A pipe shop that welds flanges onto pipe spools cannot find enough welders for repeat work. It needs a robotic MAG pipe-to-flange welding cell that one operator can run. Its welding procedures cover only seams made while the pipe rotates. Pipes arrive by overhead crane. The operator must hold and release each one from the controls, without tools. Seams can lie anywhere along the pipe, except on a 200 mm length at one end.

The air is full of spatter and grinding dust. If power or air fails, the pipe must stay held and the arm must not fall. The shop is far from any robot service centre, so its own fitters must be able to exchange any failed arm joint on site. The shop provides the booth and extraction.

We build special machines in steel. Our lathe takes 300 mm between centres, and our gantry mill covers 3 m in one setting.

| Item | Target or limit |
|---|---|
| Volume | 20 cells a year |
| Pipe | DN65 to DN200 (76 to 219 mm), 1.1 to 2.2 m long, PN16 flanges |
| Work mass | up to 400 kg |
| Turning the work | 600 N m, up to 10 rpm |
| Axial load on the held pipe | 4,700 N |
| Arm payload | 10 kg |
| Tool face | ISO 9409-1-50-4-M6 |
| Welding current | 400 A |
| Arc time between wire changes | at least 2 h |
| Torch return to the seam | within 0.5 mm |
| Change of pipe size | 15 min, one person |
| Floor, without separate supply units and leads | 5.6 x 2.1 m |
| Supplies | 380 V three-phase, 220 V, air at 0.6 MPa |
| Price aim | 90,000 euros ex works |

# The design

**Where the arm stands**

The crane needs clear space above the pipe, so I reject an overhead gantry and put the arm beside the work. The question is whether it can stand still. With the torch pointing down, the 710 and 540 mm links, the 150 mm wrist offset and the torch's 80 mm offset reach sideways by at most √(1,250² + 150²) + 80 = 1,339 mm. A fixed pedestal at the middle of a 2.2 m pipe, 968 mm from its axis, would have to reach √(1,100² + 968²) = 1,465 mm. The arm therefore rides on a track with 2,975 mm of travel between its buffers and can stand opposite every seam.

Work and track share one bed, so their alignment depends less on the floor. A casting would need a pattern nearly 5 m long for 20 beds a year. I weld four 150 x 200 x 10 box tubes, 4,800 mm long, with cross members, then stress-relieve the frame and mill the rail seats. Each run of seat is two lengths, to suit the 3 m mill. Feet stand at most 1,600 mm apart along a beam; the two inner beams also overhang their last feet by 800 mm, where the end plates tie them to the outer ones. If one beam took a whole 250 kg arm carriage at mid-span, it would sag FL³/48EI = 0.03 mm.

Bellows would burn under spatter. The size 30 profile rails get fixed steel covers instead. These run through U-shaped milled saddles, whose 66 mm gap clears the 62 mm cover.

**Holding pipes of any length**

A three-jaw scroll chuck holds one end. A power chuck's short jaw stroke would not span the 72 mm of radius between DN65 and DN200, and the scroll also locks itself. A hydraulic motor with a square key rises into the chuck's lowest pinion and turns it at 45 rpm. Its 95 N m is taken by two guide posts 200 mm apart, as a couple of 475 N, so the air cylinder only lifts.

At the other end a 90° cone, 60 to 220 mm across, centres every bore. A 125 mm cylinder pushes it. A 100 mm bore would reach 7,854 mm² x 0.6 MPa = 4,712 N only before seal friction, and I rate its lasting push at 3,900 N. The larger bore could give 3,900 x 1.25² = 6,094 N, so a regulator of its own in the valve manifold sets it back to 4,700 N, at 0.6 x 4,700/6,094 = 0.463 MPa. Guides and pawl must bear the push before friction, 12,272 mm² x 0.463 MPa = 5,682 N. One cylinder long enough for all pipe lengths would need about 1.3 m of stroke and 16 litres of compressed air each time. I use 200 mm of stroke and a movable anchor. A DN200 pipe with a 6 mm wall sits over 74 mm of cone, and the anchor's 50 mm steps can cost another 50, which leaves 76 mm for laying the pipe in.

The anchor's rail clamp holds only 2 kN, so a pawl drops into a toothed bar and takes the thrust. It stands at 45° and carries 8.0 kN on an 8 x 12 mm land, which is 84 MPa. Its arm is 87 mm long, so that its grip passes 14 mm below the cylinder's 134 mm square body; a 100 mm arm would leave 1 mm.

Pushing on the pipe's axis would spare the tailstock a tilting moment, but would put about 1,860 N m on each of the anchor's two guide blocks, which bear 920. With the rod at 450 mm height it is (5,682 x 0.188 + 5,682 x 0.029)/2 = 616 N m. The tailstock then tilts with 5,682 x 0.438 = 2,489 N m. Its blocks are 380 mm apart, so each of the four sees 3.3 kN. The rod joint floats 3 mm sideways, because anchor and tailstock are separate weldments.

Two supports carry the pipe on rollers. If one takes all 400 kg, its 5 kN screw jack is enough for the 3.9 kN, and a roller's 12 mm axle sees at most 160 MPa, with a DN150 pipe on the wide roller setting. Motors on the supports and anchor would add five axes for settings that change only with the pipe, so the price aim makes them hand-set.

**Turning the work and returning the current**

A 1.5 kW servo with a 60:1 gearbox drives an 18-tooth pinion against a 90-tooth wheel. That gives 3,000/300 = 10 rpm, and the gearbox's 130 N m rating becomes 650 N m. A larger gearbox on the spindle's axis would block its rear end, where the welding current leaves. At 600 N m the tooth force is 4.4 kN on 28 mm of engaged width, so the module 3 gears are hardened and tempered 42CrMo4. The pinion's 60 mm tip circle passes the 70 mm hole in the box, so the servo comes out rearward with the chuck still on.

Headstock and tailstock use the same design of bearing cartridge, with two 32020 taper roller bearings. The spindle is 256 mm long and fits our lathe. The tailstock's longer nose does not, so a 324 mm tube is welded between a flange and the faceplate.

Current returns through the chuck, spindle and a copper ring to two 400 A brushes. Phenolic rollers and a 5 mm phenolic disc behind the cone keep it from finding another way through bearings and guides.

**An arm that we can repair**

A bought arm would save design work, but its joints go back to its maker. I build six modules in three sizes around bought strain wave gears, frameless motors and brakes.

At full stretch I estimate moving masses of 10, 5, 6 and 3 kg at 0.36, 0.71, 0.98 and 1.30 m. With 10 kg centred 100 mm beyond the tool face, at 1.51 m, J2 needs 314 N m. It gives 281 continuously and 484 at peak. With torch and hose, about 2 kg, it needs 196. With the full 10 kg, J3 needs about 112 of its 140 N m, J4 about 34 of 140, and J5 about 28 of 43. The same load 100 mm off J6's axis asks 10 of 43. J1 is vertical, so weight puts no torque on its drive. J2's brake holds 4.95 x 160 = 792 N m.

The track servo gives 1,100 N. Its limit switch trips 45 mm before the buffer. Stopping 250 kg from 500 mm/s in that distance takes 700 N.

Twenty arms a year do not pay for dies. The link housings are sand cast in A356 with 4.5 to 6 mm walls and three machined ports, and the upper arm is drawn tube bonded and screwed to its cast ends. Caps and joint bands are nylon powder prints, which need no mould. Steel plates are laser or plasma cut, and small batches share drilling jigs.

**Lines, assembly and service**

Power and data pass through the hollow joints from board to board. Weld cable, gas, coolant and signals share the track chain, with dividers, and the signal leads lie farthest from the weld cable. The chain bends at 150 mm, about eight times the weld cable's diameter. A 25 kg spool, 350 mm across, travels with the arm.

The bed is welded, milled and levelled first. Rails, blocks and covers follow, then headstock, supports, tailstock and anchor, and last the track carriage with the arm. Each joint is built and tested on the bench. Radial screws and a dowel put the next link back at the same angle, but a replaced joint must have its zero set again.

**Check against the brief**

- Volume: the processes suit 20 a year.
- Pipe: met. Cone, jaws and rollers take DN65 to DN200. Lengths run from 0.94 m, the DN200 limit, to 2.5 m, the DN65 limit. Torch angles close to chuck and cone are to be tested.
- Seams: missed at the cone. The jaws grip 50 of the excepted 200 mm, but a DN200 pipe ends 32 mm from the 430 mm faceplate, too near to lean the torch into a flange's front seam. The cone needs a longer base.
- Holding: chuck and cone work from the controls, without tools; whether the key always finds its socket is to be tested.
- Work mass: met, even on one support.
- Turning: motor and gearbox meet 600 N m and 10 rpm. The tooth flanks then see about 780 MPa before load factors, near this steel's limit, so their life must be worked out. On DN65 the jaws must hold 600/0.038 = 15.8 kN at the pipe's surface, which is to be tested. At a friction of 0.2 that takes 79 kN of grip, which the chuck's maker must first confirm for a 95 N m key.
- Axial load: met. The 125 mm cylinder's lasting push could be 6,094 N and is set to 4,700 N; the guides and pawl bear the 5,682 N that this setting gives before seal friction. That friction is estimated, so the push is to be measured.
- Payload: missed as a continuous rating at full stretch, where J2 needs 314 N m against 281. It is within peak torque. J2 needs a larger gear, rated well above 314 N m; its motor suffices with 3.3 x 160 x 0.72 = 380 N m, but both castings at this joint must grow.
- Tool face: met.
- Current: torch and welder are rated 500 A, the brushes 800 A together. Their duty cycles at 400 A are to be had from the makers.
- Wire: to be tested at 400 A. At 10 m/min of 1.2 mm wire, 15 kg would last 2.8 h; above about 14 m/min, which the full current may need, it would last less than 2 h. The carriage therefore holds a 25 kg spool, which lasts 2 h up to 14 x 25/15 = 23 m/min.
- Torch return: to be tested.
- Size change: to be tested. DN65 to DN200 takes 65 handwheel turns on each support and moving four rollers. Raising a support from the bottom to DN100 takes 175 turns, the price of a fine, self-locking jack.
- Floor: met, at 5.06 x 1.86 m without the arm's swing.
- Dust and spatter: missed. Rails are covered, the arm's gears and the spindle bearings sealed, and its caps sit on foam gaskets, all of which is to be tested. But the track's rack lies open, and so does the tailstock's back. The spindle box's vents, behind the brushes, are open too and need filter mats. The rack needs a cover over its teeth. The pinion comes down past these when its drive is fitted, and its hub runs 1 mm beside them, so cover and drive have to be worked out together. The tailstock's back needs a curtain of overlapping leather strips, since a plate cut out for the cylinder would stand open round the thin rod during every weld. The strips must part for the cylinder and its tubes whenever the cone draws back, and close again; their width and overlap need a trial.
- Supplies: met. The welder takes 380 V, servos and power pack 220 V, the cylinders up to 0.6 MPa.
- Loss of power or air: brakes close, the scroll locks itself and check valves trap the cylinders' air. In the manifold, the clamp cylinder's valves would let a cut tube release the cone, so it carries them in its own ports. Holding time is to be tested.
- Joint exchange: met by layout; the time is to be tested.
- Price: not costed, which must be done before release. Hand-set supports and anchor, the welded bed and shared cartridges serve it.

Two more limits remain. The torch hose confines J6 to -45° to 135°, and the arm's 48 V supply is to give all six axes 25 A together, so they cannot all peak at once.

The model that follows still lacks the larger J2 gear with its castings, the rack's cover, the tailstock's curtain, the filter mats, the longer cone base and the cabinet for servo drives, controller and 48 V supply. It cannot be released before all six are in.

design.py (build123d, millimetres) builds the pieces and their assembly, and ends with product, the parts list, where each made piece names the folder of its shop programs. Part 1 of 6:

FILE: design.py
"""Robotic MAG pipe-to-flange welding cell: x across the bed, y along it toward the headstock, z up."""

import functools
import math
from collections import defaultdict
from contextlib import contextmanager
from types import SimpleNamespace as Sizes

from build123d import *


# ---------------------------------------------------------------- screws
PITCH = {3: 0.5, 4: 0.7, 5: 0.8, 6: 1, 8: 1.25, 10: 1.5, 12: 1.75, 16: 2, 20: 2.5}
TAP_DRILL = {3: 2.5, 4: 3.3, 5: 4.2, 6: 5, 8: 6.8, 10: 8.5, 12: 10.2, 16: 14, 20: 17.5}
CLEARANCE = {3: 3.4, 4: 4.5, 5: 5.5, 6: 6.6, 8: 9, 10: 11, 12: 13.5, 16: 17.5}
CAP_HEAD = {3: 5.5, 4: 7, 5: 8.5, 6: 10, 8: 13, 10: 16, 12: 18, 16: 24}
KEY = {3: 2.5, 4: 3, 5: 4, 6: 5, 8: 6, 10: 8, 12: 10, 16: 14}
SMALL_KEY = {3: 2, 4: 2.5, 5: 3, 6: 4, 8: 5, 12: 8}
SUNK_HEAD = 2.24  # ISO 10642, x d
LEAD_IN = 0.5
PLATE_CORNER = 2  # on the corners of cut plate that a hand meets
SLIP = 0.06  # off a spigot that is pushed home by hand
BOND = 0.06  # off a shaft that is bonded
TIGHT = 0.035  # on a ground shaft that is pressed
KEYED = 0.02  # off a shaft that carries a key or a set screw
BUSH_TIGHT, DOWEL_TIGHT, LIP_TIGHT, ROLLER_TIGHT = 0.045, 0.012, 0.4, 0.08
TUBE_PLAY = 0.2  # in a polymer bush on drawn tube, before the bush is pressed in and the tube anodised
RACE_TIGHT = 0.03  # on the seats of a taper roller bearing
RACE_SLIDE = 0.01  # off the seat of the cone that a locknut sets
RACE_BOND = 0.025  # round a ball bearing that is bonded in

# ---------------------------------------------------------------- bed
BED_START, BED_END = -700, 4100
BED_L = BED_END - BED_START
BEAM_W, BEAM_H, BEAM_WALL = 150, 200, 10
WORK_GAUGE, TRACK_GAUGE, TRACK_X = 460, 364, 968
RAILS_X = (-WORK_GAUGE / 2, WORK_GAUGE / 2, TRACK_X - TRACK_GAUGE / 2, TRACK_X + TRACK_GAUGE / 2)
BAYS = [(a + BEAM_W / 2, b - BEAM_W / 2) for a, b in zip(RAILS_X, RAILS_X[1:])]
CROSS, CROSS_WALL, CROSS_COUNT, CROSS_PITCH = 100, 5, 6, 880
DECK_T, DECKS = 4, 3
DECK_Z = CROSS + DECK_T
END_T, END_EAR, LUG, LUG_T, LUG_Z = 10, (100, 320), 100, 20, 20
FOOT_PAD, FOOT_SEAT, FOOT_SLOT = (60, 12), 4, (76, 30)
SEAT_W, SEAT_T, RACK_SEAT_W, SEAT_RIB, SEAT_STOCK = 50, 10, 90, 3, 15  # milled after welding; the rib is the reference edge of rail and rack
SEAT_LENGTHS = 2  # the gantry mills 3000 at a time, so each run of seat is two lengths
SEAT_Z = BEAM_H + SEAT_T
WORK_SEAT_L = 4000
RAIL_W, RAIL_H, RAIL_WAIST = 28, 26, 20  # size 30 profile rail
RAIL_PITCH = 160  # a screw in every second hole
BLOCK_W, BLOCK_H, BLOCK_HOLES = 60, 42, 40
SADDLE_Z = SEAT_Z + BLOCK_H
SADDLE_W, SADDLE_H, SADDLE_FLOOR, SADDLE_GAP, SADDLE_HOLES = 92, 36, 10, 66, 79
LONG_SADDLE = Sizes(length=170, block=-24, block_l=120, block_holes=60, clamp=62, screws=(-70, -18, 18, 70))
SHORT_SADDLE = Sizes(length=100, block=0, block_l=97, block_holes=40, clamp=None, screws=(-35, 35))
CARRIAGE_Z = SADDLE_Z + SADDLE_H
COVER_W, COVER_H, COVER_T, COVER_Z = 62, 23, 3, CARRIAGE_Z - 2
GLIDE_D, GLIDE_GAP = 20, 0.2
POST_L, POST_HOLES = 30, 26
CLAMP_L, CLAMP_W, CLAMP_HOLES, CLAMP_Z, LEVER_ANGLE, LEVER_SWING = 36, 70, 40, 12, 180, 90
RACK, RACK_X, RACK_L, RACK_START, RACK_PITCH, TRACK_PINION = 24, 35, 3250, 400, 200, 40  # module 2, 20 teeth
RATCHET_TOP, RATCHET_T, NOTCH, NOTCH_PITCH, NOTCHES = 168, 12, 18, 50, 34
RATCHET_L = BED_L / 2 - CROSS_PITCH / 2  # it ends over a cross member, which takes the pawl's thrust off the deck
PAD_L, PAD_W, PAD_T, PAD_STOCK = 510, 110, 18, 20
FLAG, FLAG_LEAD = (70, 20, 45), 45  # it trips the limit switch before the buffer touches, and holds it until the buffer is solid

# ---------------------------------------------------------------- anchor and clamp cylinder
CARRIAGE_W, SLED_L, SLED_T = 550, 170, 12
SLED_TOP = CARRIAGE_Z + SLED_T
UPRIGHT_W, UPRIGHT_H, UPRIGHT_T, UPRIGHT_Y, UPRIGHT_HOLE = 266, 230, 15, 8, 47
BOSS_SEAT = 5  # the counterbore that centres the cylinder
GUSSET_L, GUSSET_LAND, GUSSET_RIM = 145, 45, 26
ROD_Z, CYLINDER, CYLINDER_BORE, CYLINDER_HOLES, CYLINDER_BOSS, ROD_D = 450, 134, 125, 110, 60, 32  # ISO 15552, bore 125
TAIL_STROKE, STROKE_SPARE, CYLINDER_CAP, PISTON_L = 200, 5, 46, 68
CYLINDER_L = 2 * CYLINDER_CAP + PISTON_L + TAIL_STROKE + STROKE_SPARE
PAWL_Y, PAWL_Z, PAWL_W, PAWL_BOSS, PAWL_LAND = 90, 262, 24, 17, 8
PAWL_ARM, PAWL_ARM_W, PAWL_LEAN, PAWL_GRIP, PAWL_SLOT = 87, 20, 10, (40, 78), (66, 148)  # the grip passes 14 below the cylinder
PAWL_DROP = PAWL_Z - RATCHET_TOP + NOTCH

# ---------------------------------------------------------------- spindles
AXIS_Z = 888
CARTRIDGE_D, CARTRIDGE_L, CARTRIDGE_FLANGE, CARTRIDGE_T, CARTRIDGE_PCD = 180, 170, 230, 20, 205
TAPER_BORE, TAPER_D, TAPER_W, TAPER_PART, SEAL_BORE, SPINDLE_SEAL_W = 100, 150, 32, 124, 120, 12  # 32020
TAPER_Z = CARTRIDGE_T - SPINDLE_SEAL_W - 2
NOSE_D, NOSE_Z, NOSE_PCD, NOSE_SPIGOT, NOSE_SPIGOT_L = 180, (24, 46), 150, 80, 5
REAR_Z, SEAL_RING_L = SPINDLE_SEAL_W + 4 - CARTRIDGE_L, 18
NUT_THREAD, NUT_D, NUT_L, TAIL_D, TAIL_Z, TAIL_PCD = 95, 125, 20, 88, -205, 60  # KMK 19
NIPPLE_ANGLE, NIPPLE_LEAN = 150, 9

# ---------------------------------------------------------------- tailstock
TAIL_Y, TAIL_L, DECK_PLATE_T = 650, 480, 15
DECK_PLATE_TOP = CARRIAGE_Z + DECK_PLATE_T
TAIL_BASE, TAIL_BOLTS = (540, 470, 20), [(x, y) for x in (-250, 250) for y in (-200, 0, 200)]
TAIL_Z0 = DECK_PLATE_TOP + TAIL_BASE[2]
TAIL_FACE, WALL_T = TAIL_Y + TAIL_BASE[1] / 2, 20
TAIL_FRONT = (480, 732, 70)  # width, height, bevel
TAIL_SHELL, SHELL_T, SHELL_BEND = (444, 715, 46), 10, 12
TAIL_RIM, RIM_Y, RIM_T, RIM_OPENING = (460, 723, 46), 440, 12, (406, 28, 695, 22)
PARTITION_Y, PARTITION_T, SHAFT_HOLE, HOSE_SLOT = 690, 12, 134, (160, 445, 70, 32)
LOCK_D, LOCK_T, LOCK_SLOT, LOCK_DEPTH, LOCK_CORNER, LOCK_SLOTS, LOCK_PIN_D, LOCK_PIN_L, LOCK_SPIGOT = 206, 25, 20.4, 20, 6.5, 4, 20, 26, (12, 3)
LIFTER, LIFTER_STROKE, LIFTER_GAP, LIFTER_PLATE, LIFTER_HOLES, LOCK_Z = (112, 48, 70), 25, 15, 12, (98, 40), 655
COUPLING_D, COUPLING_T, COUPLING_BOSS, COUPLING_L, COUPLING_PCD = 112, 16, 46, 40, 84
BUTTON_HEAD, BUTTON_PAD, BUTTON_RECESS, BUTTON_FLOAT, BUTTON_PLAY, ROD_ENGAGED = 62, 12, 8, 3, 0.5, 25  # the floating rod joint
VALVE_AT, VALVE_HOLES, HOSE_HOLES = (600, 560), 70, ((760, 430), (810, 430))
QUILL_D, QUILL_WALL, QUILL_FLANGE_T = 110, 10, 20
FACEPLATE_D, FACEPLATE_T, FACEPLATE_Y = 430, 30, 1275
CONE_BASE, CONE_T, CONE_TIP, CONE_PCD, CONE_SPIGOT = 220, 20, 60, 146, 60  # 90 degrees, for pipe from DN65 to DN200
INSULATOR_T, INSULATOR_BORE, SLEEVE_FLANGE = 5, 50, 3
CHAIN_H, CHAIN_LINK = 44, 62
# A chain's runs give up half of its carriage's travel. The tailstock goes 1050 forward, to the ratchet bar's last notch; the arm 960 forward and 2015 back.
TAIL_CHAIN = Sizes(x=435, width=70, radius=100, loop=145, top=620, bottom=750, slope=5, dividers=())
TRACK_CHAIN = Sizes(x=600, width=150, radius=150, loop=1500, top=2600, bottom=2080, slope=0, dividers=(-33, 4, 44))  # bends at 8 x the weld cable
CHAIN_ARM_T, CHAIN_ARM_W, CHAIN_TAB, CHAIN_TAB_T, CHAIN_PAD_T, CHAIN_EAR = 10, 60, 40, 11, 10, 15
BAY_HOLE, BOX_HOLE, WELD_HOLE, HOSE_HOLE = 80, 70, 50, 25  # cable ways with grommets

# ---------------------------------------------------------------- headstock
HEAD_FACE, HEAD_W, HEAD_L, HEAD_Z, HEAD_T = 3540, 390, 360, (500, 1100), 12
HEAD_BASE_Y, HEAD_BASE_T = 3755, 20
HEAD_Z0 = BEAM_H + PAD_T + HEAD_BASE_T
HEAD_BOLTS = (390, 460)
CHEEK_X, CHEEK_R, CHEEK_FOOT, CHEEK_BAND_T, CHEEK_INSET = (222, 312), 115, (3520, 3990), 6, 5
TRUNNION_Y, TRUNNION_D, TRUNNION_BORE, TRUNNION_CAP, TRUNNION_CAP_T, TRUNNION_PCD, TRUNNION_END_PCD, TRUNNION_SCREWS = 3660, 150, 110, 196, 15, 174, 86, 8
TRUNNION_SHIM = 3
TIE, TIE_Y = (100, 160, 6), 3610
MODULE, WHEEL_TEETH, PINION_TEETH, WHEEL_W, PINION_W, BACKLASH = 3, 90, 18, 30, 32, 0.15
GEAR_CENTRES = MODULE * (WHEEL_TEETH + PINION_TEETH) / 2
GEAR_SHAFT, GEAR_NOSE, GEARBOX_PCD, SERVO_PLATE, SERVO_HOLES = 22, 70, 95, (184, 124, 12), (160, 100)
GEAR_KEY, KEY_SEAT, KEYWAY, PINION_HUB, PINION_HUB_L = (6, 32), 3.5, 2.8, 44, 12  # DIN 6885
CHUCK_D, CHUCK_L, CHUCK_BORE, CHUCK_RECESS, CHUCK_RECESS_L, CHUCK_PCD = 400, 105, 140, 330, 5, 368  # DIN 6350, size 400
JAW_W, JAW_H, JAW_SLOT, JAW_TIP, JAW_STEP, CHUCK_COUNTERBORE = 46, 60, 30, 225, 10, 18
SCROLL, SCROLL_PITCH, SCROLL_RATIO, CHUCK_PINION, CHUCK_PINION_Z = (170, 330, 21), 10, 7, (40, 80), 34
CHUCK_PLATE_T, CHUCK_PLATE_SEAT, CHUCK_PLATE_STOCK, WHEEL_SPIGOT, WHEEL_PCD = 25, 1, 30, 180, 220
KEY_SQUARE, KEY_NOSE, KEY_L, KEY_HUB, KEY_HUB_L, KEY_SHAFT, KEY_PIN, KEY_PIN_Z = 25, 33, 68, 40, 40, 25, 8, 11
CHUCK_FACE = HEAD_FACE - NOSE_Z[1] - WHEEL_W - CHUCK_PLATE_T - CHUCK_L
KEY_Y, KEY_PLATE_T, KEY_LIFTER_HOLES = CHUCK_FACE + CHUCK_L - CHUCK_PINION_Z, 12, 70
KEY_POSTS, KEY_POST_L, KEY_GUIDE, KEY_GUIDE_GAP = 200, 70, (50, 20), 9
KEY_MOTOR_D, KEY_MOTOR_L, KEY_MOTOR_PILOT, KEY_MOTOR_PCD = 90, 130, 44.4, 82.5  # four-bolt square flange
KEY_Z = AXIS_Z - CHUCK_D / 2 - 2 - KEY_L
KEY_PLATE_Z = KEY_Z - 7 - KEY_PLATE_T
GUARD_R, GUARD_LEAN, GUARD_FOOT, GUARD_W, GUARD_T = 146, 40, 200, 72, 3
CURRENT_RING, BRUSH, BRUSH_PLATE_Y, BRUSH_PLATE_Z = (160, 25), (40, 20, 50), HEAD_FACE - TAIL_Z - 5 - HEAD_T, 800
HOME_RADIUS, HOME_SCREW, SWITCH_L, SWITCH_GAP = 123, (8, 12), 70, 2
PENDANT_AT, PENDANT = (3700, 670), (70, 110, 200)
BACK_T, BACK_SCREWS = 2, (-260, 0, 260)

# ---------------------------------------------------------------- work, supports
PIPE_D, PIPE_WALL, WORK_FLANGE, WORK_FLANGE_Y = 108, 6, (220, 22, 180, 18), 2930  # DN100 PN16
SUPPORTS_Y, SUPPORT_LIFT = (1495, 2845), 200
STOOL_W, STOOL_H, STOOL_RIBS = 430, 63, (-209, -90, 90, 209)
STOOL_TOP = SLED_TOP + STOOL_H + SLED_T
POSTS, POST_D, POST_BUSH, BUSH_FLANGE, SUPPORT_POST_L = (284, 90), 20, 25, 4, 422
ROLLER_D, ROLLER_W, ROLLER_SPAN, ROLLER_BEARING, ROLLER_GAP = 80, 22, 90, (12, 32, 16), 44  # 3201
AXLE_Z, WIDE_SPAN = 630, 150  # DN65 takes 194 of the lift; DN150 and DN200 lie on the wide span, at 159 and 129
PIPE_LIFT = AXIS_Z - AXLE_Z - math.sqrt((PIPE_D + ROLLER_D) ** 2 - ROLLER_SPAN ** 2) / 2
VEE_Z, VEE_BASE, VEE_T, VEE_END, VEE_SHOULDER, VEE_LAND = 530, (430, 130, 15), 12, 75, 89, 16
JACK, JACK_HOLES, JACK_WORM, JACK_SCREW, JACK_MM_A_TURN = (140, 80, 66), (120, 60), (-32, 35), 20, 1
HANDWHEEL_D, HANDWHEEL_RIM, HANDWHEEL_Y, HANDWHEEL_BORE, HANDWHEEL_FLAT, HANDWHEEL_SCREW_Z, HANDLE_L = 116, 14, -112, 12, 5.5, 11, 50

# ---------------------------------------------------------------- arm track
CONSOLE_Y, CONSOLE_DECK_L, ARM_Y, ARM_DECK, TRACK_DECK_W = -30, 540, 2800, (-490, 310), 500
PEDESTAL_BASE, PEDESTAL_BOLTS, PEDESTAL_T, COLUMN, COLUMN_WALL, PEDESTAL_TOP = 400, 350, 20, 200, 8, 300
CONSOLE_Z, ARM_Z, CABLE_WAY = 880, 1018, 60
ARM_SEAT, BASE_DOWEL = 3, (8, 20)  # the recess and dowel that locate the arm's foot
TRACK_STOP_Y, TRACK_STOP_T, TRACK_STOP_Z = CONSOLE_Y + CONSOLE_DECK_L / 2 + 25, 20, 312
FOOT_GUSSET, HEAD_GUSSET, RIB_T = (90, 110, 18), (40, 80, 12), 12
CONSOLE, CONSOLE_HOLES, SPARE_FEEDER_AT = (200, 256, 92), (80, 236), (22, 4, 0)
TRACK_MOTOR_Y, TRACK_MOTOR_NOSE, TRACK_MOTOR_PCD, BUFFER = -280, 50, 130, (30, 30)
TRACK_SHAFT, TRACK_HUB, TRACK_GUARD_R, TRACK_GUARD_LEG, TRACK_GUARD_Z = 20, 34, 31, 16, 204
CLEANER_AT, CLEANER_HOLES = (-150, -415), 90
STAND_AT, STAND_FOOT, STAND_TUBE, STAND_WALL, SHELF, SHELF_Z, FEEDER_AT, FEEDER_HOLES = (160, -390), 140, 60, 4, (-150, 330, 160), 1118, 80, (120, 70)
SPOOL, SPOOL_Z, SPOOL_PAD, SPOOL_HOLES = (350, 103, 52), 700, (120, 100), (96, 60)  # for 25 kg of wire
LIMIT_AT, DECK_EARTH = (TRACK_GAUGE / 2 + 45, -240), (50, -235)
WELDER_AT, WELDER_TURN, POWER_PACK_AT = (1650, 1140), -16, (-850, 4830)

# ---------------------------------------------------------------- arm
J2_HEIGHT, UPPER_ARM, FOREARM, WRIST_OFFSET, FLANGE_REACH = 245, 710, 540, 150, 160
ARM_OFFSET = 205  # the upper arm runs beside the plane of J1 and J4
POSE = (9, 41, 8, -24, 44, 5)
ARM_LIMITS = (180, 180, 270, 190, 180, 225)
ARM_SPEEDS = (120, 120, 180, 180, 180, 180)

# Joint modules, by the size of their strain wave gear; z = 0 is the gear's mounting face
# average and peak are the gear's limits. Each motor is wound for 43 V at its joint's top speed (0.128, 0.113 and 0.136 N m/A); amps then gives the peak.
LARGE = Sizes(name="32", ring=142, ring_l=26, gear_l=44, spline=80, mount_pcd=132, out_pcd=100, m=5, count=12, mount_l=45, out_l=30,
              hub=118, hub_l=18, radial_m=6, radial_l=20, neck=140, band=148, pilot=118, flange=8,
              motor=100, rotor=62, seat=44, stack=30, shaft=25, bearing="6805", outer=37, inner=28.8, width=7, bore=17, tube=16, nose=22, clock=30,
              brake=76, brake_pcd=66, encoder=39, board=84, bus_r=24, plug_h=17, bus=7, loop=28, ratio=160, motor_nm=3.3, amps=33, average=281, peak=484, gear_g=3100, motor_g=1100, brake_g=330)
MEDIUM = Sizes(name="25", ring=110, ring_l=22, gear_l=37, spline=62, mount_pcd=102, out_pcd=77, m=4, count=12, mount_l=40, out_l=25,
               hub=92, hub_l=16, radial_m=5, radial_l=20, neck=112, band=124, pilot=90, flange=7,
               motor=76, rotor=46, seat=32, stack=28, shaft=20, bearing="6804", outer=32, inner=23.8, width=7, bore=15, tube=14, nose=18, clock=30,
               brake=76, brake_pcd=66, encoder=39, board=84, bus_r=24, plug_h=17, bus=7, loop=28, ratio=120, motor_nm=1.9, amps=23, average=140, peak=217, gear_g=1440, motor_g=620, brake_g=300)
SMALL = Sizes(name="17", ring=80, ring_l=19, gear_l=33, spline=43, mount_pcd=74, out_pcd=54, m=3, count=6, mount_l=30, out_l=20,
              hub=66, hub_l=14, radial_m=4, radial_l=16, neck=84, band=92, pilot=64, flange=5,
              motor=50, rotor=30, seat=22, stack=24, shaft=17, bearing="6803", outer=26, inner=19.9, width=5, bore=13, tube=12, nose=15, clock=15,
              brake=50, brake_pcd=43, encoder=31, board=62, bus_r=22, plug_h=10, bus=5.5, loop=18, ratio=100, motor_nm=0.6, amps=8, average=51, peak=70, gear_g=580, motor_g=240, brake_g=130)
MODULES = (LARGE, LARGE, MEDIUM, MEDIUM, SMALL, SMALL)
SEAL_W, STATOR_Z, PLATE_T, SPIGOT, BRAKE_L, SPACER_L, BOARD_T, BOARD_HOLE = 4, -13, 7, 3, 14, 17, 1.6, 10
FLEX_WALL, CAM_L, CABLE_TUBE_WALL, RADIAL_SCREWS, LINK_GAP, LEAD_HOLE, GAUGE_HOLE = 0.6, 14, 1.5, 6, 1, 5, 4
GEAR_PILOT, DIAPHRAGM, WAVE_GAP, TUBE_BUSH, HUB_SEAL, CLOCK_PIN = 2, (3.5, 5), 1.2, (1, 8), 3, (6, 16)
BEAD, BEAD_Z = 0.6, 1.8  # a band snaps under its motor housing's flange
MOTOR_SOCKET, BRAKE_SOCKET, GAUGE_SOCKET, BUS_IN, BUS_OUT, SIGNAL_SOCKETS = 270, 130, 50, 5, 175, (36, 144)  # round the driver board
PLUG_PEG, PLUG_PEGS, PLUG_PEG_X = 3, 21.7, 3.2  # Molex Mega-Fit, 2 x 3
ENCODER_POLES, ENCODER_TRACK = 20, 4  # the motor's ring; its chip lies under the rim
GEAR_EFFICIENCY = 0.72
for _s in (LARGE, MEDIUM, SMALL):
    _s.rated = min(round(_s.motor_nm * _s.ratio * GEAR_EFFICIENCY), _s.average)  # what both motor and gear give for good
    _s.phase_r, _s.phase_pitch, _s.phase_hole = (_s.brake_pcd / 2, 6.4, 1.6) if _s is SMALL else (30, 8, 2.15)  # where the motor's leads are soldered
    _s.race = _s.hub / 2 - 0.25  # where the gear's diaphragm meets its rigid flange
    _s.rear = STATOR_Z - _s.stack - SPIGOT - 1  # the motor housing's rear face
    _s.brake_z = _s.rear - PLATE_T
    _s.board_z = _s.brake_z - BRAKE_L - SPACER_L
    _s.shaft_end = _s.board_z + 6
    _s.end_pcd = (_s.motor + _s.pilot) / 2
    _s.out_z = _s.gear_l + LINK_GAP  # where the next link begins
    _s.socket = _s.hub_l - LINK_GAP
    _s.rim = _s.ring / 2 + BEAD + 0.1  # of the motor housing's flange

# Cast link housings: a barrel along z (front, rear; radii at front, middle and rear) and a neck along x.
# Neck rows: x, half width, bottom, top, fullness. A port is a module's "seat", a "socket" on a hub, or a "spigot" in a tube.
ARM_TUBE, ARM_TUBE_WALL, FORE_END, FORE_BORE, FORE_STOCK_BORE, TUBE_SPIGOT, TUBE_SCREW = 110, 5, 84, 74, 70, 25, 5
TUBE_BOND = 0.6  # epoxy takes up the scatter of the drawn tube's bore
SHOULDER = Sizes(front=74, rear=-72, radii=(74, 74.5, 71), wall=6, barrel=("seat", LARGE), neck=("socket", LARGE), length=98, dome=38,
                 rows=[(0, 72, -68, 70, 2.3), (35, 71.5, -69, 70, 2.15), (70, 70, -70, 70, 2)])
ARM_FOOT = Sizes(front=ARM_OFFSET - SHOULDER.front - LARGE.flange - LARGE.out_z, rear=-50, radii=(70, 72, 63), wall=5, barrel=("socket", LARGE), neck=("spigot", None), length=180, dome=26, play=TUBE_BOND,
                 rows=[(0, 70, -44, 60, 2.6), (40, 67, -46, 60, 2.5), (80, 62, -49, 59, 2.3), (118, 57, -53, 56, 2.1), (155, 55, -55, 55, 2)])
ARM_HEAD = Sizes(front=66, rear=-56, radii=(62, 63, 57), wall=5, barrel=("seat", MEDIUM), neck=("spigot", None), length=170, dome=28, play=TUBE_BOND,
                 rows=[(0, 61, -50, 60, 2.6), (36, 60, -51, 60, 2.5), (72, 58, -53, 58, 2.3), (108, 56, -54, 56, 2.1), (145, 55, -55, 55, 2)])
ELBOW = Sizes(front=62, rear=-62, radii=(62, 72, 68), wall=5, barrel=("seat", MEDIUM), neck=("socket", MEDIUM), length=ARM_OFFSET - ARM_HEAD.front - MEDIUM.flange - MEDIUM.out_z, dome=36,
              rows=[(0, 69, -58, 58, 2.3), (36, 63, -57, 57, 2.15), (72, 56, -56, 56, 2)])
WRIST = Sizes(front=100, rear=-48, radii=(46, 46.5, 45), wall=4.5, barrel=("seat", SMALL), neck=("socket", SMALL), length=62, dome=28,
              rows=[(0, 44.5, -44, 50, 2.3), (21, 43.5, -43, 46, 2.15), (42, 42, -42, 42, 2)])
FORE_HEAD = Sizes(front=WRIST_OFFSET - WRIST.length - SMALL.flange - SMALL.out_z, rear=-44, radii=(46, 47, 44), wall=4.5, barrel=("seat", SMALL), neck=("spigot", None), length=190, dome=20, play=0.1,
                  rows=[(0, 45.5, -39, 45, 2.6), (40, 45, -40, 45, 2.5), (80, 43.5, -41, 44, 2.3), (122, 42, -42, 42, 2.1), (165, 42, -42, 42, 2)])
PORT_RING, CAP_RIM, CAP_WALL, CAP_SEAT, CAP_SCREWS = 15, 10, 2.5, 3, 3
CAP_POCKET = 6.4  # round a screw's head, and open to the rim, where it would leave a feather edge
CAP_GASKET = 1  # as fitted
ARM_FOOT_D, ARM_FOOT_T, ARM_FOOT_PCD, BASE_WALL = 190, 12, 170, 6
BASE_H = J2_HEIGHT - SHOULDER.length - LARGE.out_z - LARGE.flange
BASE_PLUG_Z, BASE_PLUG = 34, 20
UPPER_TUBE_L = UPPER_ARM - ARM_FOOT.length - ARM_HEAD.length + 2 * TUBE_SPIGOT
FORE_START = ELBOW.front + MEDIUM.flange + MEDIUM.out_z
FORE_L = FOREARM - FORE_START - FORE_HEAD.length + TUBE_SPIGOT
TOOL_L = FLANGE_REACH - WRIST.front - SMALL.flange - SMALL.out_z
TOOL_PCD, TOOL_BORE, TOOL_FACE = 50, 31.5, 63  # ISO 9409-1-50-4-M6
TORCH_OFFSET, TORCH_D, TORCH_BRACKET_T, TORCH_REACH = 80, 32, 14, 250
TORCH_TAIL, TORCH_FLANGE, TORCH_PCD = 45, (58, 8), 46
TORCH_HOSE, STRAPS_Z, STRAP_ANGLE = 24, (250, 450), 120
STRAP_REACH = ARM_TUBE / 2 + TORCH_HOSE / 2 + 3

# ================================================================ features
X, Y, Z = Vector(1, 0, 0), Vector(0, 1, 0), Vector(0, 0, 1)
ON_FLOOR = (Align.CENTER, Align.CENTER, Align.MIN)
FEATURES = defaultdict(list)


PIECES, SHAPES = {}, {}

MILD, S355, SHEET, C45, ALLOY = "mild steel S235", "structural steel S355", "steel DC01", "steel C45", "alloy steel 42CrMo4"
SHAFT_STEEL, ALUMINIUM, CAST_ALUMINIUM, PHENOLIC = "hardened shaft steel", "aluminium 6061-T6", "aluminium A356", "phenolic laminate"
BLUE, WHITE, ORANGE, BLACK, GREY = "#1b2a6b paint", "#e8e6de paint", "#f4581c paint", "#1c1c1c paint", "#55544f paint"
ARM_WHITE, CAP_WHITE, GREEN, RED = "#f1eee6 paint", "#f1eee6 plastic", "#6cc02c plastic", "#cf2a2a paint"
BLACKENED, BRIGHT, BLACK_PLASTIC = "blackened steel", "steel", "black plastic"


def listed(entry, kinds):
    """Enters a piece in the parts list under its function's name, or under each name of kinds {name: sizes}.
    It is built once, and keeps its holes, threads, turned profile and folds with it for the machines."""
    def enter(make):
        built = {}

        @functools.wraps(make)
        def build(*sizes):
            if repr(sizes) not in built:
                FEATURES.clear()
                part = built[repr(sizes)] = make(*sizes)
                part.features = {kind: list(FEATURES[kind]) for kind in ("holes", "profile", "folds", "threads")}
            return built[repr(sizes)]
        for name, sizes in (kinds or {make.__name__[5:].replace("_", " ").capitalize(): None}).items():
            sizes = () if sizes is None else sizes if isinstance(sizes, tuple) else (sizes,)
            PIECES[name], SHAPES[name] = entry(name, sizes), functools.partial(build, *sizes)
        return build
    return enter


def made(material, finish, kinds=None):
    return listed(lambda name, sizes: {"folder": name.lower().replace(" ", "_"), "material": material, "finish": finish}, kinds)


def bought(what, finish, kinds=None, **more):
    """A word that depends on the size is a function of it."""
    words = {"bought": what, "finish": finish, **more}
    return listed(lambda name, sizes: {key: value(*sizes) if callable(value) else value for key, value in words.items()}, kinds)


def by_size(name):
    return {f"{name} {s.name}": s for s in (LARGE, MEDIUM, SMALL)}


def polar(radius, degrees):
    return radius * math.cos(math.radians(degrees)), radius * math.sin(math.radians(degrees))


def circle_of(pcd, count, z=0, start=0, centre=(0, 0)):
    return [Vector(*polar(pcd / 2, start + k * 360 / count), z) + Vector(*centre) for k in range(count)]


def grid_of(across, along, z=0, centre=(0, 0)):
    return [Vector(centre[0] + i * across / 2, centre[1] + j * along / 2, z) for j in (-1, 1) for i in (-1, 1)]


def radial_of(d, count, axis_plane, start=30):
    """Points round a diameter on a plane, each with its way inward."""
    spots = [axis_plane.from_local_coords(p) for p in circle_of(d, count, start=start)]
    return [(p, (axis_plane.origin - p).normalized()) for p in spots]


def chamfered(points):
    """A corner given as (a, b, c) is cut back by c along both of its edges."""
    out = []
    for before, corner, after in zip(points[-1:] + points[:-1], points, points[1:] + points[:1]):
        here = Vector(*corner[:2])
        cut = [here + (Vector(*other[:2]) - here).normalized() * corner[2] for other in (before, after)] if len(corner) > 2 else [here]
        out += [(round(p.X, 4), round(p.Y, 4)) for p in cut]
    return out


def outline(points, plane=Plane.XY):
    return plane * Face(Wire.make_polygon(chamfered(list(points))))


def mirrored(half):
    """A whole outline from its right half."""
    return half + [(-p[0], *p[1:]) for p in reversed(half) if p[0]]


def turned(points, plane=Plane.XY, mode=Mode.ADD):
    """Revolves (radius, height) about the plane's normal."""
    if not FEATURES["profile"]:
        FEATURES["profile"] = chamfered(points)
    face = outline(points, Plane(plane.origin, plane.x_dir, -plane.y_dir))
    revolve(face, Axis(plane.origin, plane.z_dir), mode=mode)


def ring(bore, outside, start, end, edge=0, plane=Plane.XY, mode=Mode.ADD):
    e = (edge,) if edge else ()
    inner = e if bore else ()
    turned([(bore / 2, start, *inner), (outside / 2, start, *e), (outside / 2, end, *e), (bore / 2, end, *inner)], plane, mode)


def bored(d, depth, face):
    """A bore into a face, with its lead-in."""
    turned([(0, -depth), (d / 2, -depth), (d / 2, -LEAD_IN), (d / 2 + LEAD_IN, 0), (0, 0)], face, Mode.SUBTRACT)


def block(x, y, z, edge=0, about=Axis.Z, mode=Mode.ADD):
    """A box between two values on each axis, with the edges along one axis rounded."""
    box = Solid.make_box(x[1] - x[0], y[1] - y[0], z[1] - z[0], Plane((x[0], y[0], z[0])))
    add(box.fillet(edge, box.edges().filter_by(about)) if edge else box, mode=mode)


def both(width):
    return -width / 2, width / 2


def holes(spots, way, d, depth, **more):
    """Drilled holes, with "tap" and "tap_depth", "countersink" or "ream". With no way, each spot is (point, way)."""
    r = more.get("ream", d) / 2
    mouth = more.get("tap", 2 * r) / 2
    sink = more.get("countersink", 0) / 2
    wall = [(sink + 1, -1), (mouth, sink - mouth)] if sink else [(mouth, -1)]
    if "tap" in more:
        wall += [(mouth, more["tap_depth"]), (r, more["tap_depth"])]
    cutter = Solid.revolve(outline([(0, -1), *wall, (r, depth), (0, depth + 0.6 * r)], Plane.XZ), 360, Axis.Z)
    spots = [(Vector(p), Vector(way)) for p in spots] if way is not None else spots
    add([cutter.moved(Plane(p, z_dir=w).location) for p, w in spots], mode=Mode.SUBTRACT)
    FEATURES["holes"] += [dict(at=p, along=w, d=d, depth=depth, **more) for p, w in spots]


def clear_holes(spots, way, m, thickness):
    holes(spots, way, CLEARANCE[m], thickness + 1)


def sunk_holes(spots, way, m, thickness):
    holes(spots, way, CLEARANCE[m], thickness + 1, countersink=round(SUNK_HEAD * m, 2))


def tapped_holes(spots, way, m, depth, through=False):
    depth += 2.5 * PITCH[m] * through
    holes(spots, way, TAP_DRILL[m], depth + 2 * PITCH[m], tap=m, tap_depth=depth)


def thread(d, pitch, start, end, male=True):
    FEATURES["threads"].append({"male": male, "d": d, "pitch": pitch, "from": list(Vector(start)), "to": list(Vector(end))})


def plain_holes(spots, way, d, depth, tapped=False):
    """Holes of a bought part."""
    add([Solid.make_cylinder(d / 2, depth, Plane(p, z_dir=way)) for p in spots], mode=Mode.SUBTRACT)
    for p in spots if tapped else ():
        thread(d, PITCH[d], p, Vector(p) + way * depth, male=False)


def studs(spots, way, d, length):
    add([Solid.make_cylinder(d / 2, length, Plane(p, z_dir=way)) for p in spots])


def box_tube(w, h, wall, length):
    with BuildSketch() as section:
        RectangleRounded(w, h, 2 * wall)
        RectangleRounded(w - 2 * wall, h - 2 * wall, wall, mode=Mode.SUBTRACT)
    extrude(section.sketch, length)


def plate(x, y, t, corner=0):
    block(x, y, (0, t), corner)


def profiled(points, t, plane=Plane.XY, mode=Mode.ADD):
    extrude(outline(points, plane), t, dir=plane.z_dir, mode=mode)


def windows(spots, d, t):
    """Round cut-outs in a plate."""
    add([Solid.make_cylinder(d / 2, t, Plane((*p, 0))) for p in spots], mode=Mode.SUBTRACT)


def spur_gear(teeth, start, end):
    """Involute teeth at 20 degrees, one of them on +x."""
    pitch, pressure = MODULE * teeth / 2, math.radians(20)
    base, tip, root = pitch * math.cos(pressure), pitch + MODULE, pitch - 1.25 * MODULE
    involute = lambda a: math.tan(a) - a
    half = lambda r: math.degrees((math.pi * MODULE / 2 - BACKLASH) / 2 / pitch + involute(pressure) - involute(math.acos(min(base / r, 1))))
    low = max(base, root)
    radii, edges = [low + (tip - low) * (k / 4) ** 1.5 for k in range(5)], []
    for a in (k * 360 / teeth for k in range(teeth)):
        flanks = [[polar(r, a + side * half(r)) for r in radii] for side in (-1, 1)]
        edges += [Edge.make_spline([Vector(*p) for p in flank]) for flank in flanks] + [Edge.make_line(flanks[0][-1], flanks[1][-1])]
        edges.append(Edge.make_line(polar(root, a + half(low)), polar(root, a + 360 / teeth - half(low))))
        if low > root:
            edges += [Edge.make_line(polar(root, a + side * half(low)), polar(low, a + side * half(low))) for side in (-1, 1)]
    extrude(Pos(0, 0, start) * Face(Wire(edges)), end - start, dir=Z, mode=Mode.INTERSECT)


def folded(start, heading, legs, bends, t, width):
    """Sheet drawn along its outside: straight legs between left-hand bends (angle, inner radius), as wide as width along z."""
    FEATURES["folds"] = [start, heading, legs, bends, t, width]
    here, sides = Vector(*start), ([], [])
    for leg, bend in zip(legs, [*bends, None]):
        way, inward = Vector(*polar(1, heading)), Vector(*polar(1, heading + 90))
        for side, depth in zip(sides, (0, t)):
            side.append(Edge.make_line(here + inward * depth, here + inward * depth + way * leg))
        here += way * leg
        if bend:
            centre = here + inward * (bend[1] + t)
            for side, radius in zip(sides, (bend[1] + t, bend[1])):
                side.append(Edge.make_three_point_arc(*(centre + Vector(*polar(radius, heading - 90 + bend[0] * k / 2)) for k in range(3))))
            heading += bend[0]
            here = sides[0][-1] @ 1
    ends = [Edge.make_line(sides[0][k] @ u, sides[1][k] @ u) for k, u in ((0, 0), (-1, 1))]
    extrude(Face(Wire(sides[0] + sides[1] + ends)), width, dir=Z)


def pipe_run(points, d, radius):
    """A round bar along a line with rounded corners."""
    with BuildLine(mode=Mode.PRIVATE) as path:
        FilletPolyline(*points, radius=radius)
    way = Vector(points[1]) - Vector(points[0])
    add(Solid.sweep(Face(Wire.make_circle(d / 2, Plane(points[0], z_dir=way))), path.wire()))


def along_x(x=0, y=0, z=0):
    return Plane((x, y, z), Y, X)


def along_y(x=0, y=0, z=0):
    return Plane((x, y, z), X, Y)


# ================================================================ standard parts
def hex_socket(across, top, depth, x=0):
    profiled([polar(across / math.sqrt(3), 60 * k) for k in range(6)], depth, Plane((x, 0, top - depth)), Mode.SUBTRACT)


def shank(m, length, start=0):
    return [(0, -length), (m / 2, -length, min(0.12 * m, 0.6)), (m / 2, start)]


def make_cap_screw(m, length):
    with BuildPart() as part:
        turned([*shank(m, length), (CAP_HEAD[m] / 2, 0), (CAP_HEAD[m] / 2, m, 0.08 * m), (0, m)])
        hex_socket(KEY[m], m, 0.55 * m)
    return part.part


def make_sunk_screw(m, length):
    with BuildPart() as part:
        turned([*shank(m, length, (1 - SUNK_HEAD) * m / 2), (SUNK_HEAD * m / 2, 0), (0, 0)])
        hex_socket(SMALL_KEY[m], 0, 0.44 * m)
    return part.part


def make_set_screw(m, length):
    with BuildPart() as part:
        turned([*shank(m, length), (0, 0)])
        hex_socket(m / 2, 0, 0.52 * m)
    return part.part


def hex_nut(m, across, height, collar=0):
    with BuildPart() as part:
        turned([(m / 2, 0), (across / 2, 0), (0.58 * across, 0.09 * m), (0.58 * across, height - 0.09 * m), (across / 2, height), (m / 2, height)])
        profiled([polar(across / math.sqrt(3), 60 * k) for k in range(6)], height, mode=Mode.INTERSECT)
        if collar:
            turned([(m / 2, height), (0.47 * across, height), (0.47 * across, height + collar, collar / 3), (m / 2, height + collar)])
    return part.part


@bought("ISO7040 M12", "zinc steel")
def make_lock_nut():
    return hex_nut(12, 18, 10.8, 3.6)


@bought("ISO4035 M20x1.5", "zinc steel")
def make_rod_nut():
    return hex_nut(20, 30, 10)


@bought("ISO4035 M16", "zinc steel")
def make_levelling_nut():
    return hex_nut(16, 24, 8)


@bought("ISO4035 M12x1", "nickel")
def make_switch_nut():
    return hex_nut(12, 18, 6)


@bought("ISO2338 6x16", BRIGHT)
def make_flange_dowel():
    with BuildPart() as part:
        ring(0, 6 + DOWEL_TIGHT, 0, 16, 0.6)
    return part.part


@bought(f"ISO2338 {BASE_DOWEL[0]}x{BASE_DOWEL[1]}", BRIGHT)
def make_base_dowel():
    with BuildPart() as part:
        ring(0, BASE_DOWEL[0] + DOWEL_TIGHT, 0, BASE_DOWEL[1], 0.8)
    return part.part


@bought(f"pull dowel ISO 8735, {CLOCK_PIN[0]} x {CLOCK_PIN[1]}", BRIGHT, material=C45, grams=3)
def make_clocking_dowel():
    with BuildPart() as part:
        ring(0, CLOCK_PIN[0] + DOWEL_TIGHT, -CLOCK_PIN[1], 0, 0.6)
        plain_holes([(0, 0, 0)], -Z, TAP_DRILL[4], 8)
    return part.part


@bought("grease nipple DIN 71412 A, M6 x 1", "zinc steel", material=MILD, grams=3)
def make_grease_nipple():
    with BuildPart() as part:
        turned([(0, -5.5), (3, -5.5, 0.5), (3, 0), (2.4, 0), (2.4, 6), (3.25, 7.5), (2.2, 10), (0, 10)])
        profiled([polar(4, 60 * k) for k in range(6)], 3)
        thread(6, PITCH[6], (0, 0, 0), (0, 0, -5.5))
    return part.part


@bought(f"slotted spring pin ISO 8752, {KEY_PIN} x {KEY_HUB}", BLACKENED, material="spring steel", grams=9)
def make_key_pin():
    """Drawn as its hole closes it."""
    with BuildPart() as part:
        ring(KEY_PIN - 3, KEY_PIN + 0.06, 0, KEY_HUB, LEAD_IN)
        block((0, KEY_PIN), both(1), (0, KEY_HUB), mode=Mode.SUBTRACT)
    return part.part


@bought(f"parallel key DIN 6885 B {GEAR_KEY[0]} x {GEAR_KEY[0]} x {GEAR_KEY[1]}", BRIGHT, material=C45, grams=9)
def make_pinion_key():
    with BuildPart() as part:
        plate((0, GEAR_KEY[0]), both(GEAR_KEY[0]), GEAR_KEY[1])
    return part.part


def key_corner(shaft, z):
    return Vector((shaft - KEYED) / 2 - KEY_SEAT, 0, z + 2)


def key_seat(shaft, z):
    """In a shaft whose pinion begins at z."""
    corner = key_corner(shaft, z)
    block((corner.X, shaft), both(GEAR_KEY[0]), (corner.Z, corner.Z + GEAR_KEY[1]), mode=Mode.SUBTRACT)


def keyway(shaft, ends):
    block((0, shaft / 2 + KEYWAY), both(GEAR_KEY[0]), ends, mode=Mode.SUBTRACT)


@bought(lambda hole, t: f"rubber grommet for a {hole} hole in {t} plate", "black rubber", material="rubber NBR", grams=lambda hole, t: round(hole * t / 45),
        kinds={"Bay grommet": (BAY_HOLE, END_T), "Hose grommet": (HOSE_HOLE, END_T), "Box grommet": (BOX_HOLE, HEAD_T), "Weld grommet": (WELD_HOLE, END_T)})
def make_grommet(hole, t):
    r, lip = hole / 2, 1.5
    with BuildPart() as part:
        turned([(r - 4, -2, 1), (r + lip, -2, 1), (r + lip, 0), (r, 0), (r, t), (r + lip, t), (r + lip, t + 2, 1), (r - 4, t + 2, 1)])
    return part.part


SCREWS = {"Screw": ("ISO4762", make_cap_screw), "Sunk screw": ("ISO10642", make_sunk_screw), "Set screw": ("ISO4026", make_set_screw)}


def screw_name(kind, m, length):
    name, (standard, make) = f"{kind} M{m}x{length}", SCREWS[kind]
    if name not in PIECES:
        bought(f"{standard} M{m}x{length}", "zinc steel" if kind == "Sunk screw" else BLACKENED, {name: (m, length)})(make)
    return name


# ================================================================ bed
@made(MILD, BLUE)
def make_bed_beam():
    with BuildPart() as part:
        box_tube(BEAM_W, BEAM_H, BEAM_WALL, BED_L)
    return part.part


BAY_NAMES = ("Work", "Middle", "Track")


@made(MILD, BLUE, {f"{name} cross member": b - a for name, (a, b) in zip(BAY_NAMES, BAYS)})
def make_cross_member(length):
    with BuildPart() as part:
        box_tube(CROSS, CROSS, CROSS_WALL, length)
        holes([(0, -CROSS / 2, length / 2)], Y, 8, CROSS_WALL + 1)  # vent
    return part.part


def chain_holes(c, z, x=0, y=0):
    return [Vector(x + side * (c.width / 2 - 12), y, z) for side in (-1, 1)]


LEVELLING_AT, ANCHOR_AT = (-22, 65), (22, 65)  # on a foot lug


@made(MILD, BLUE, {f"{name} deck": (b - a, name != "Middle") for name, (a, b) in zip(BAY_NAMES, BAYS)})
def make_deck(width, over_feet):
    """Key and masonry drill reach the feet through its slots"""
    with BuildPart() as part:
        plate(both(width), (0, BED_L / DECKS), DECK_T)
        if over_feet:
            with BuildSketch():
                with Locations([(x, BED_L / DECKS / 2) for x in both(width - 2 * LEVELLING_AT[1])]):
                    SlotOverall(*FOOT_SLOT, rotation=90)
            extrude(amount=DECK_T, mode=Mode.SUBTRACT)
    return part.part


JUNCTION_X, JUNCTION_Z, JUNCTION, JUNCTION_HOLES, JUNCTION_BACK, GLAND_T = sum(BAYS[1]) / 2, 108, (250, 140, 110), (200, 160), 6, 6
EARTH_STUD = (JUNCTION_X - 200, 60)
AIR_AT, AIR_HOLES, AIR_WAY, DUMP_COIL = (170, 70), 110, (BAYS[1][0] + 20, DECK_Z + 18), (23, 42, 30)
BAY_WAYS = [(sum(bay) / 2, DECK_Z + 44) for bay in BAYS]
WELD_WAY, SOCKETS_Z = (BAYS[1][1] - 39, DECK_Z + 46), DECK_Z + 20


@made(MILD, BLUE)
def make_bed_end():
    left, right, ear = RAILS_X[0] - BEAM_W / 2, RAILS_X[3] + BEAM_W / 2, END_EAR[0] / 2
    with BuildPart() as part:
        profiled([(left, 0), (right, 0), (right, BEAM_H), (TRACK_X + ear, BEAM_H, 20), (TRACK_X + ear, END_EAR[1], 10), (TRACK_X - ear, END_EAR[1], 10),
                  (TRACK_X - ear, BEAM_H, 20), (left, BEAM_H)], END_T)
        corners = part.edges().filter_by(Axis.Z).group_by(Axis.X)
        fillet(corners[0] + corners[-1], PLATE_CORNER)
        windows(BAY_WAYS, BAY_HOLE, END_T)
        windows([AIR_WAY], HOSE_HOLE, END_T)
        windows([WELD_WAY], WELD_HOLE, END_T)
        windows([(x, 25) for x in RAILS_X], 12, END_T)  # vents
        tapped_holes(grid_of(*JUNCTION_HOLES, END_T, (JUNCTION_X, JUNCTION_Z)), -Z, 6, END_T, through=True)
        tapped_holes([(AIR_AT[0] + x, AIR_AT[1], END_T) for x in both(AIR_HOLES)], -Z, 6, END_T, through=True)
        tapped_holes([(*EARTH_STUD, END_T)], -Z, 8, END_T, through=True)
    return part.part


@made(MILD, BLUE)
def make_foot_lug():
    with BuildPart() as part:
        profiled([(-LUG / 2, 0), (LUG / 2, 0), (LUG / 2, LUG, 15), (-LUG / 2, LUG, 15)], LUG_T)
        tapped_holes([(*LEVELLING_AT, LUG_T)], -Z, 16, LUG_T, through=True)
        clear_holes([(*ANCHOR_AT, LUG_T)], -Z, 16, LUG_T)
    return part.part


@bought(f"levelling pad {FOOT_PAD[0]} x {FOOT_PAD[1]} for an M16 screw", "zinc steel", material=MILD, grams=230)
def make_levelling_pad():
    d, t = FOOT_PAD
    with BuildPart() as part:
        turned([(0, 0), (d / 2, 0), (d / 2, t, 4), (8.2, t), (8.2, t - FOOT_SEAT), (0, t - FOOT_SEAT)])
    return part.part


@made(MILD, BLUE)
def make_track_stop():
    """Stands between the track's beams, and takes the carriage's buffer before it reaches the console."""
    half, ear = (BAYS[2][1] - BAYS[2][0]) / 2, END_EAR[0] / 2
    with BuildPart() as part:
        profiled(mirrored([(0, DECK_Z + 25), (15, DECK_Z + 25, 6), (15, DECK_Z), (half, DECK_Z), (half, BEAM_H), (ear, TRACK_STOP_Z)])[1:], TRACK_STOP_T)
    return part.part


def seat_spots(length, z, start=0):
    count = int((length - 2 * POST_L - 60) // RAIL_PITCH)
    return [Vector(0, start + (length - count * RAIL_PITCH) / 2 + k * RAIL_PITCH, z) for k in range(count + 1)]


def rail_spots(run, z):
    return [p for k in range(SEAT_LENGTHS) for p in seat_spots(run / SEAT_LENGTHS, z, k * run / SEAT_LENGTHS)]


def post_spots(seat_length, z):
    return [Vector(x, y, z) for y in (POST_L / 2, seat_length - POST_L / 2) for x in both(POST_HOLES)]


def rack_spots(z, start=RACK_START - BED_START + 25, length=RACK_L):
    return [Vector(RACK_X + 10, start + k * RACK_PITCH, z) for k in range(math.ceil(length / RACK_PITCH))]


def seat_sizes(length, width):
    """Across and along: the seat, and its rib."""
    left = -SEAT_W / 2 if width == SEAT_W else RACK_X + RACK - width
    return (left, left + width), (0, length), (RAIL_W / 2, min(left + width, RACK_X)), (POST_L + 2, length - POST_L - 2)


SEATS = {"Work rail seat": (WORK_SEAT_L / SEAT_LENGTHS, SEAT_W), "Track rail seat": (BED_L / SEAT_LENGTHS, SEAT_W), "Rack seat": (BED_L / SEAT_LENGTHS, RACK_SEAT_W)}

@made(MILD, BLUE, SEATS)
def make_rail_seat(length, width):
    across, along, *rib = seat_sizes(length, width)
    with BuildPart() as part:
        plate(across, along, SEAT_T)
        block(*rib, (SEAT_T, SEAT_T + SEAT_RIB))
        tapped_holes(seat_spots(length, SEAT_T) + post_spots(length, SEAT_T), -Z, 8, SEAT_T, through=True)
        if width > SEAT_W:
            tapped_holes(rack_spots(SEAT_T, rack_spots(0)[0].Y % RACK_PITCH, length), -Z, 6, SEAT_T, through=True)
    return part.part


@made(MILD, BLUE)
def make_headstock_pad():
    with BuildPart() as part:
        plate(both(PAD_W), both(PAD_L), PAD_T)
        tapped_holes([((WORK_GAUGE - HEAD_BOLTS[0]) / 2, y, PAD_T) for y in both(HEAD_BOLTS[1])], -Z, 12, PAD_T, through=True)
    return part.part


@made(MILD, BLUE)
def make_limit_flag():
    with BuildPart() as part:
        plate(both(FLAG[1]), both(FLAG[0]), FLAG[2])
    return part.part


@made(S355, BLACK)
def make_ratchet_bar():
    top, first = RATCHET_TOP - DECK_Z, (PAWL_Y - PAWL_DROP - BED_START) % NOTCH_PITCH + NOTCH_PITCH
    notches = [first + k * NOTCH_PITCH for k in range(NOTCHES)]
    with BuildPart() as part:
        profiled([(RATCHET_L, top), (RATCHET_L, 0), (0, 0), (0, top), *(p for x in notches for p in ((x - NOTCH, top), (x, top - NOTCH), (x + NOTCH, top)))], RATCHET_T)
    return part.part


GUIDE = "profile rail linear guide size 30"


def rail_section(play):
    wide, waist = RAIL_W / 2 + play, RAIL_WAIST / 2 + play
    return mirrored([(wide, 0), (wide, 5), (waist, 8), (waist, 16), (wide, 19 - play), (wide, RAIL_H + play, 1)])


@bought(GUIDE, BRIGHT, {"Work rail": WORK_SEAT_L, "Track rail": BED_L}, material="bearing steel 100Cr6", grams=lambda length: round(4.4 * length))
def make_rail(seat_length):
    with BuildPart() as part:
        profiled(rail_section(0), seat_length - 2 * POST_L, Plane.XZ.offset(POST_L - seat_length))
        plain_holes(rail_spots(seat_length, 0), Z, CLEARANCE[8], RAIL_H)
        plain_holes(rail_spots(seat_length, RAIL_H), -Z, 14, 10)
    return part.part


@bought(GUIDE, BRIGHT, {"Long guide block": LONG_SADDLE, "Short guide block": SHORT_SADDLE}, material="bearing steel 100Cr6", grams=lambda kind: 9 * kind.block_l)
def make_guide_block(kind):
    """A long one bears 920 N m of pitch; the clamp cylinder puts 616 on each of the anchor's two."""
    with BuildPart() as part:
        block(both(BLOCK_W), both(kind.block_l), (6, BLOCK_H), 2, Axis.Y)
        profiled(rail_section(0.04), kind.block_l, Plane.XZ.offset(-kind.block_l / 2), Mode.SUBTRACT)
        plain_holes(grid_of(BLOCK_HOLES, kind.block_holes, BLOCK_H), -Z, 8, 12, tapped=True)
    return part.part


RAIL_CLAMP = "manual rail clamp size 30 with lever, 2 kN"


@bought(RAIL_CLAMP, BLACKENED, grams=500)
def make_rail_clamp():
    with BuildPart() as part:
        block(both(CLAMP_W), both(CLAMP_L), (4, BLOCK_H))
        profiled(rail_section(0.04), CLAMP_L, Plane.XZ.offset(-CLAMP_L / 2), Mode.SUBTRACT)
        plain_holes([(x, 0, BLOCK_H) for x in both(CLAMP_HOLES)], -Z, 8, 12, tapped=True)
        plain_holes([(-CLAMP_W / 2, 0, CLAMP_Z)], X, 8, (CLAMP_W - RAIL_WAIST) / 2, tapped=True)
    return part.part


@bought(RAIL_CLAMP, BLACK_PLASTIC, grams=60)
def make_clamp_lever():
    """Its tip is the origin."""
    with BuildPart() as part:
        turned([(0, 0), (4, 0, 0.6), (4, 28), (9, 28), (11, 32), (11, 48, 2), (0, 48)])
        pipe_run([(0, 0, 39), (18, 0, 42), (30, 0, 54)], 13, 12)
        thread(8, PITCH[8], (0, 0, 0), (0, 0, 28))
    return part.part


@bought(RAIL_CLAMP, "chrome", grams=20)
def make_clamp_knob():
    with BuildPart() as part:
        turned([(0, 0), (8, 0), (11, 4), (11, 10), (7, 15), (0, 15)], Plane((30, 0, 54), z_dir=(1, 0, 1)))
    return part.part


def saddle_spots(kind, z, centre=(0, 0)):
    return [Vector(centre[0] + x, centre[1] + y, z) for x in both(SADDLE_HOLES) for y in kind.screws]


def saddle_floor_spots(kind, clamp=True):
    spots = grid_of(BLOCK_HOLES, kind.block_holes, SADDLE_FLOOR, (0, kind.block))
    return spots + [Vector(x, kind.clamp, SADDLE_FLOOR) for x in both(CLAMP_HOLES) if clamp and kind.clamp]


@made(MILD, BLACKENED, {"Long saddle": LONG_SADDLE, "Short saddle": SHORT_SADDLE})
def make_saddle(kind):
    """Carries a plate on a guide block; the fixed rail cover runs through it."""
    with BuildPart() as part:
        plate(both(SADDLE_W), both(kind.length), SADDLE_H)
        block(both(SADDLE_GAP), both(kind.length), (SADDLE_FLOOR, SADDLE_H), mode=Mode.SUBTRACT)
        clear_holes(saddle_floor_spots(kind), -Z, 8, SADDLE_FLOOR)
        tapped_holes(saddle_spots(kind, SADDLE_H), -Z, 6, 12)
        tapped_holes([(0, kind.block, SADDLE_FLOOR)], -Z, 6, SADDLE_FLOOR, through=True)
    return part.part


@bought(f"plastic glide {GLIDE_D} with M6 stud", BLACK_PLASTIC, material="POM", grams=10)
def make_cover_glide():
    """The rail cover sags onto it, so that no saddle scrapes the paint."""
    height = COVER_Z - COVER_T - GLIDE_GAP - SADDLE_Z - SADDLE_FLOOR
    with BuildPart() as part:
        turned([(0, -8), (3, -8, 0.6), (3, 0), (GLIDE_D / 2, 0), (GLIDE_D / 2, height, 3), (0, height)])
        thread(6, PITCH[6], (0, 0, 0), (0, 0, -8))
    return part.part


@made(MILD, BLACK)
def make_cover_post():
    height = COVER_Z - COVER_T - SEAT_Z
    with BuildPart() as part:
        plate(both(SEAT_W), both(POST_L), height)
        clear_holes([(x, 0, height) for x in both(POST_HOLES)], -Z, 8, height)
    return part.part


@made(S355, ORANGE, {"Work rail cover": (WORK_SEAT_L / 2, True), "Track rail cover": (BED_L / 3, True), "Middle rail cover": (BED_L / 3, False)})
def make_rail_cover(length, at_post):
    corner = 2 * COVER_T
    with BuildPart() as part:
        folded((COVER_W / 2, -COVER_H), 90, [COVER_H - corner, COVER_W - 2 * corner, COVER_H - corner], [(90, COVER_T)] * 2, COVER_T, length)
        if at_post:
            clear_holes([(x, 0, POST_L / 2) for x in both(POST_HOLES)], -Y, 8, COVER_T)
    return part.part


RACK_SET = "ground rack and pinion set, module 2, 20 teeth"


@bought(RACK_SET, BRIGHT, material=C45, grams=13000)
def make_rack():
    """Drawn to its pitch line."""
    start = RACK_START - BED_START
    with BuildPart() as part:
        plate((RACK_X, RACK_X + RACK - 2), (start, start + RACK_L), RACK)
        plain_holes(rack_spots(0), Z, CLEARANCE[6], RACK)
        plain_holes(rack_spots(RACK), -Z, 11, 7)
    return part.part


@bought("closed junction box IP54, 250 x 140 x 110, with keyed supply inlet 220 V, sockets, fused terminal strip and three sealed gland plates", "light grey paint", grams=3500)
def make_junction_box():
    width, height, depth = JUNCTION
    way = BAY_WAYS[1][1] - JUNCTION_Z
    with BuildPart() as part:
        plate(both(width), both(JUNCTION_HOLES[1] + 16), JUNCTION_BACK, 6)
        block(both(width), both(height), (JUNCTION_BACK, depth), 8)
        block(both(width + 2 * GLAND_T), (4, height / 2 - 8), (20, depth - 14), 6, Axis.X)  # gland plates in the sides
        windows([(0, way)], BAY_HOLE + 6, JUNCTION_BACK / 2)  # and in the back
        studs([(x, SOCKETS_Z - JUNCTION_Z, depth) for x in (-80, -27, 27, 80)], Z, 36, 30)
        plain_holes(grid_of(*JUNCTION_HOLES), Z, CLEARANCE[6], JUNCTION_BACK)
    return part.part


@bought("air service unit 0.6 MPa: filter regulator, monitored solenoid dump valve 24 V 5 W, and 5/3 exhaust-centre solenoid valve 24 V 3 W with pilot checks", "aluminium", grams=900)
def make_air_unit():
    x, top, out = DUMP_COIL
    with BuildPart() as part:
        plate(both(AIR_HOLES + 20), both(50), 3, 5)
        block((-45, 0), (-15, 25), (3, 60), 4)  # regulator and dump valve
        block((-x - 14, 14 - x), (25, top), (out - 14, out + 14), 3, Axis.Y)  # its coil
        studs([(-22, -15, 32)], -Y, 36, 45)  # filter bowl
        studs([(-22, 5, 60)], Z, 36, 16)  # gauge
        block((10, 45), both(50), (3, 60), 3)  # the key cylinder's valve
        plain_holes([(x, 0, 0) for x in both(AIR_HOLES)], Z, CLEARANCE[6], 3)
    return part.part


@bought("earth lug for 6 to 16 mm2, M8 eye", "tin", material="copper", grams=9)
def make_earth_lug():
    with BuildPart() as part:
        ring(8.4, 16, 0, 2)
        block((6, 18), both(10), (0, 2))
        studs([(16, 0, 4.5)], X, 9, 14)
    return part.part
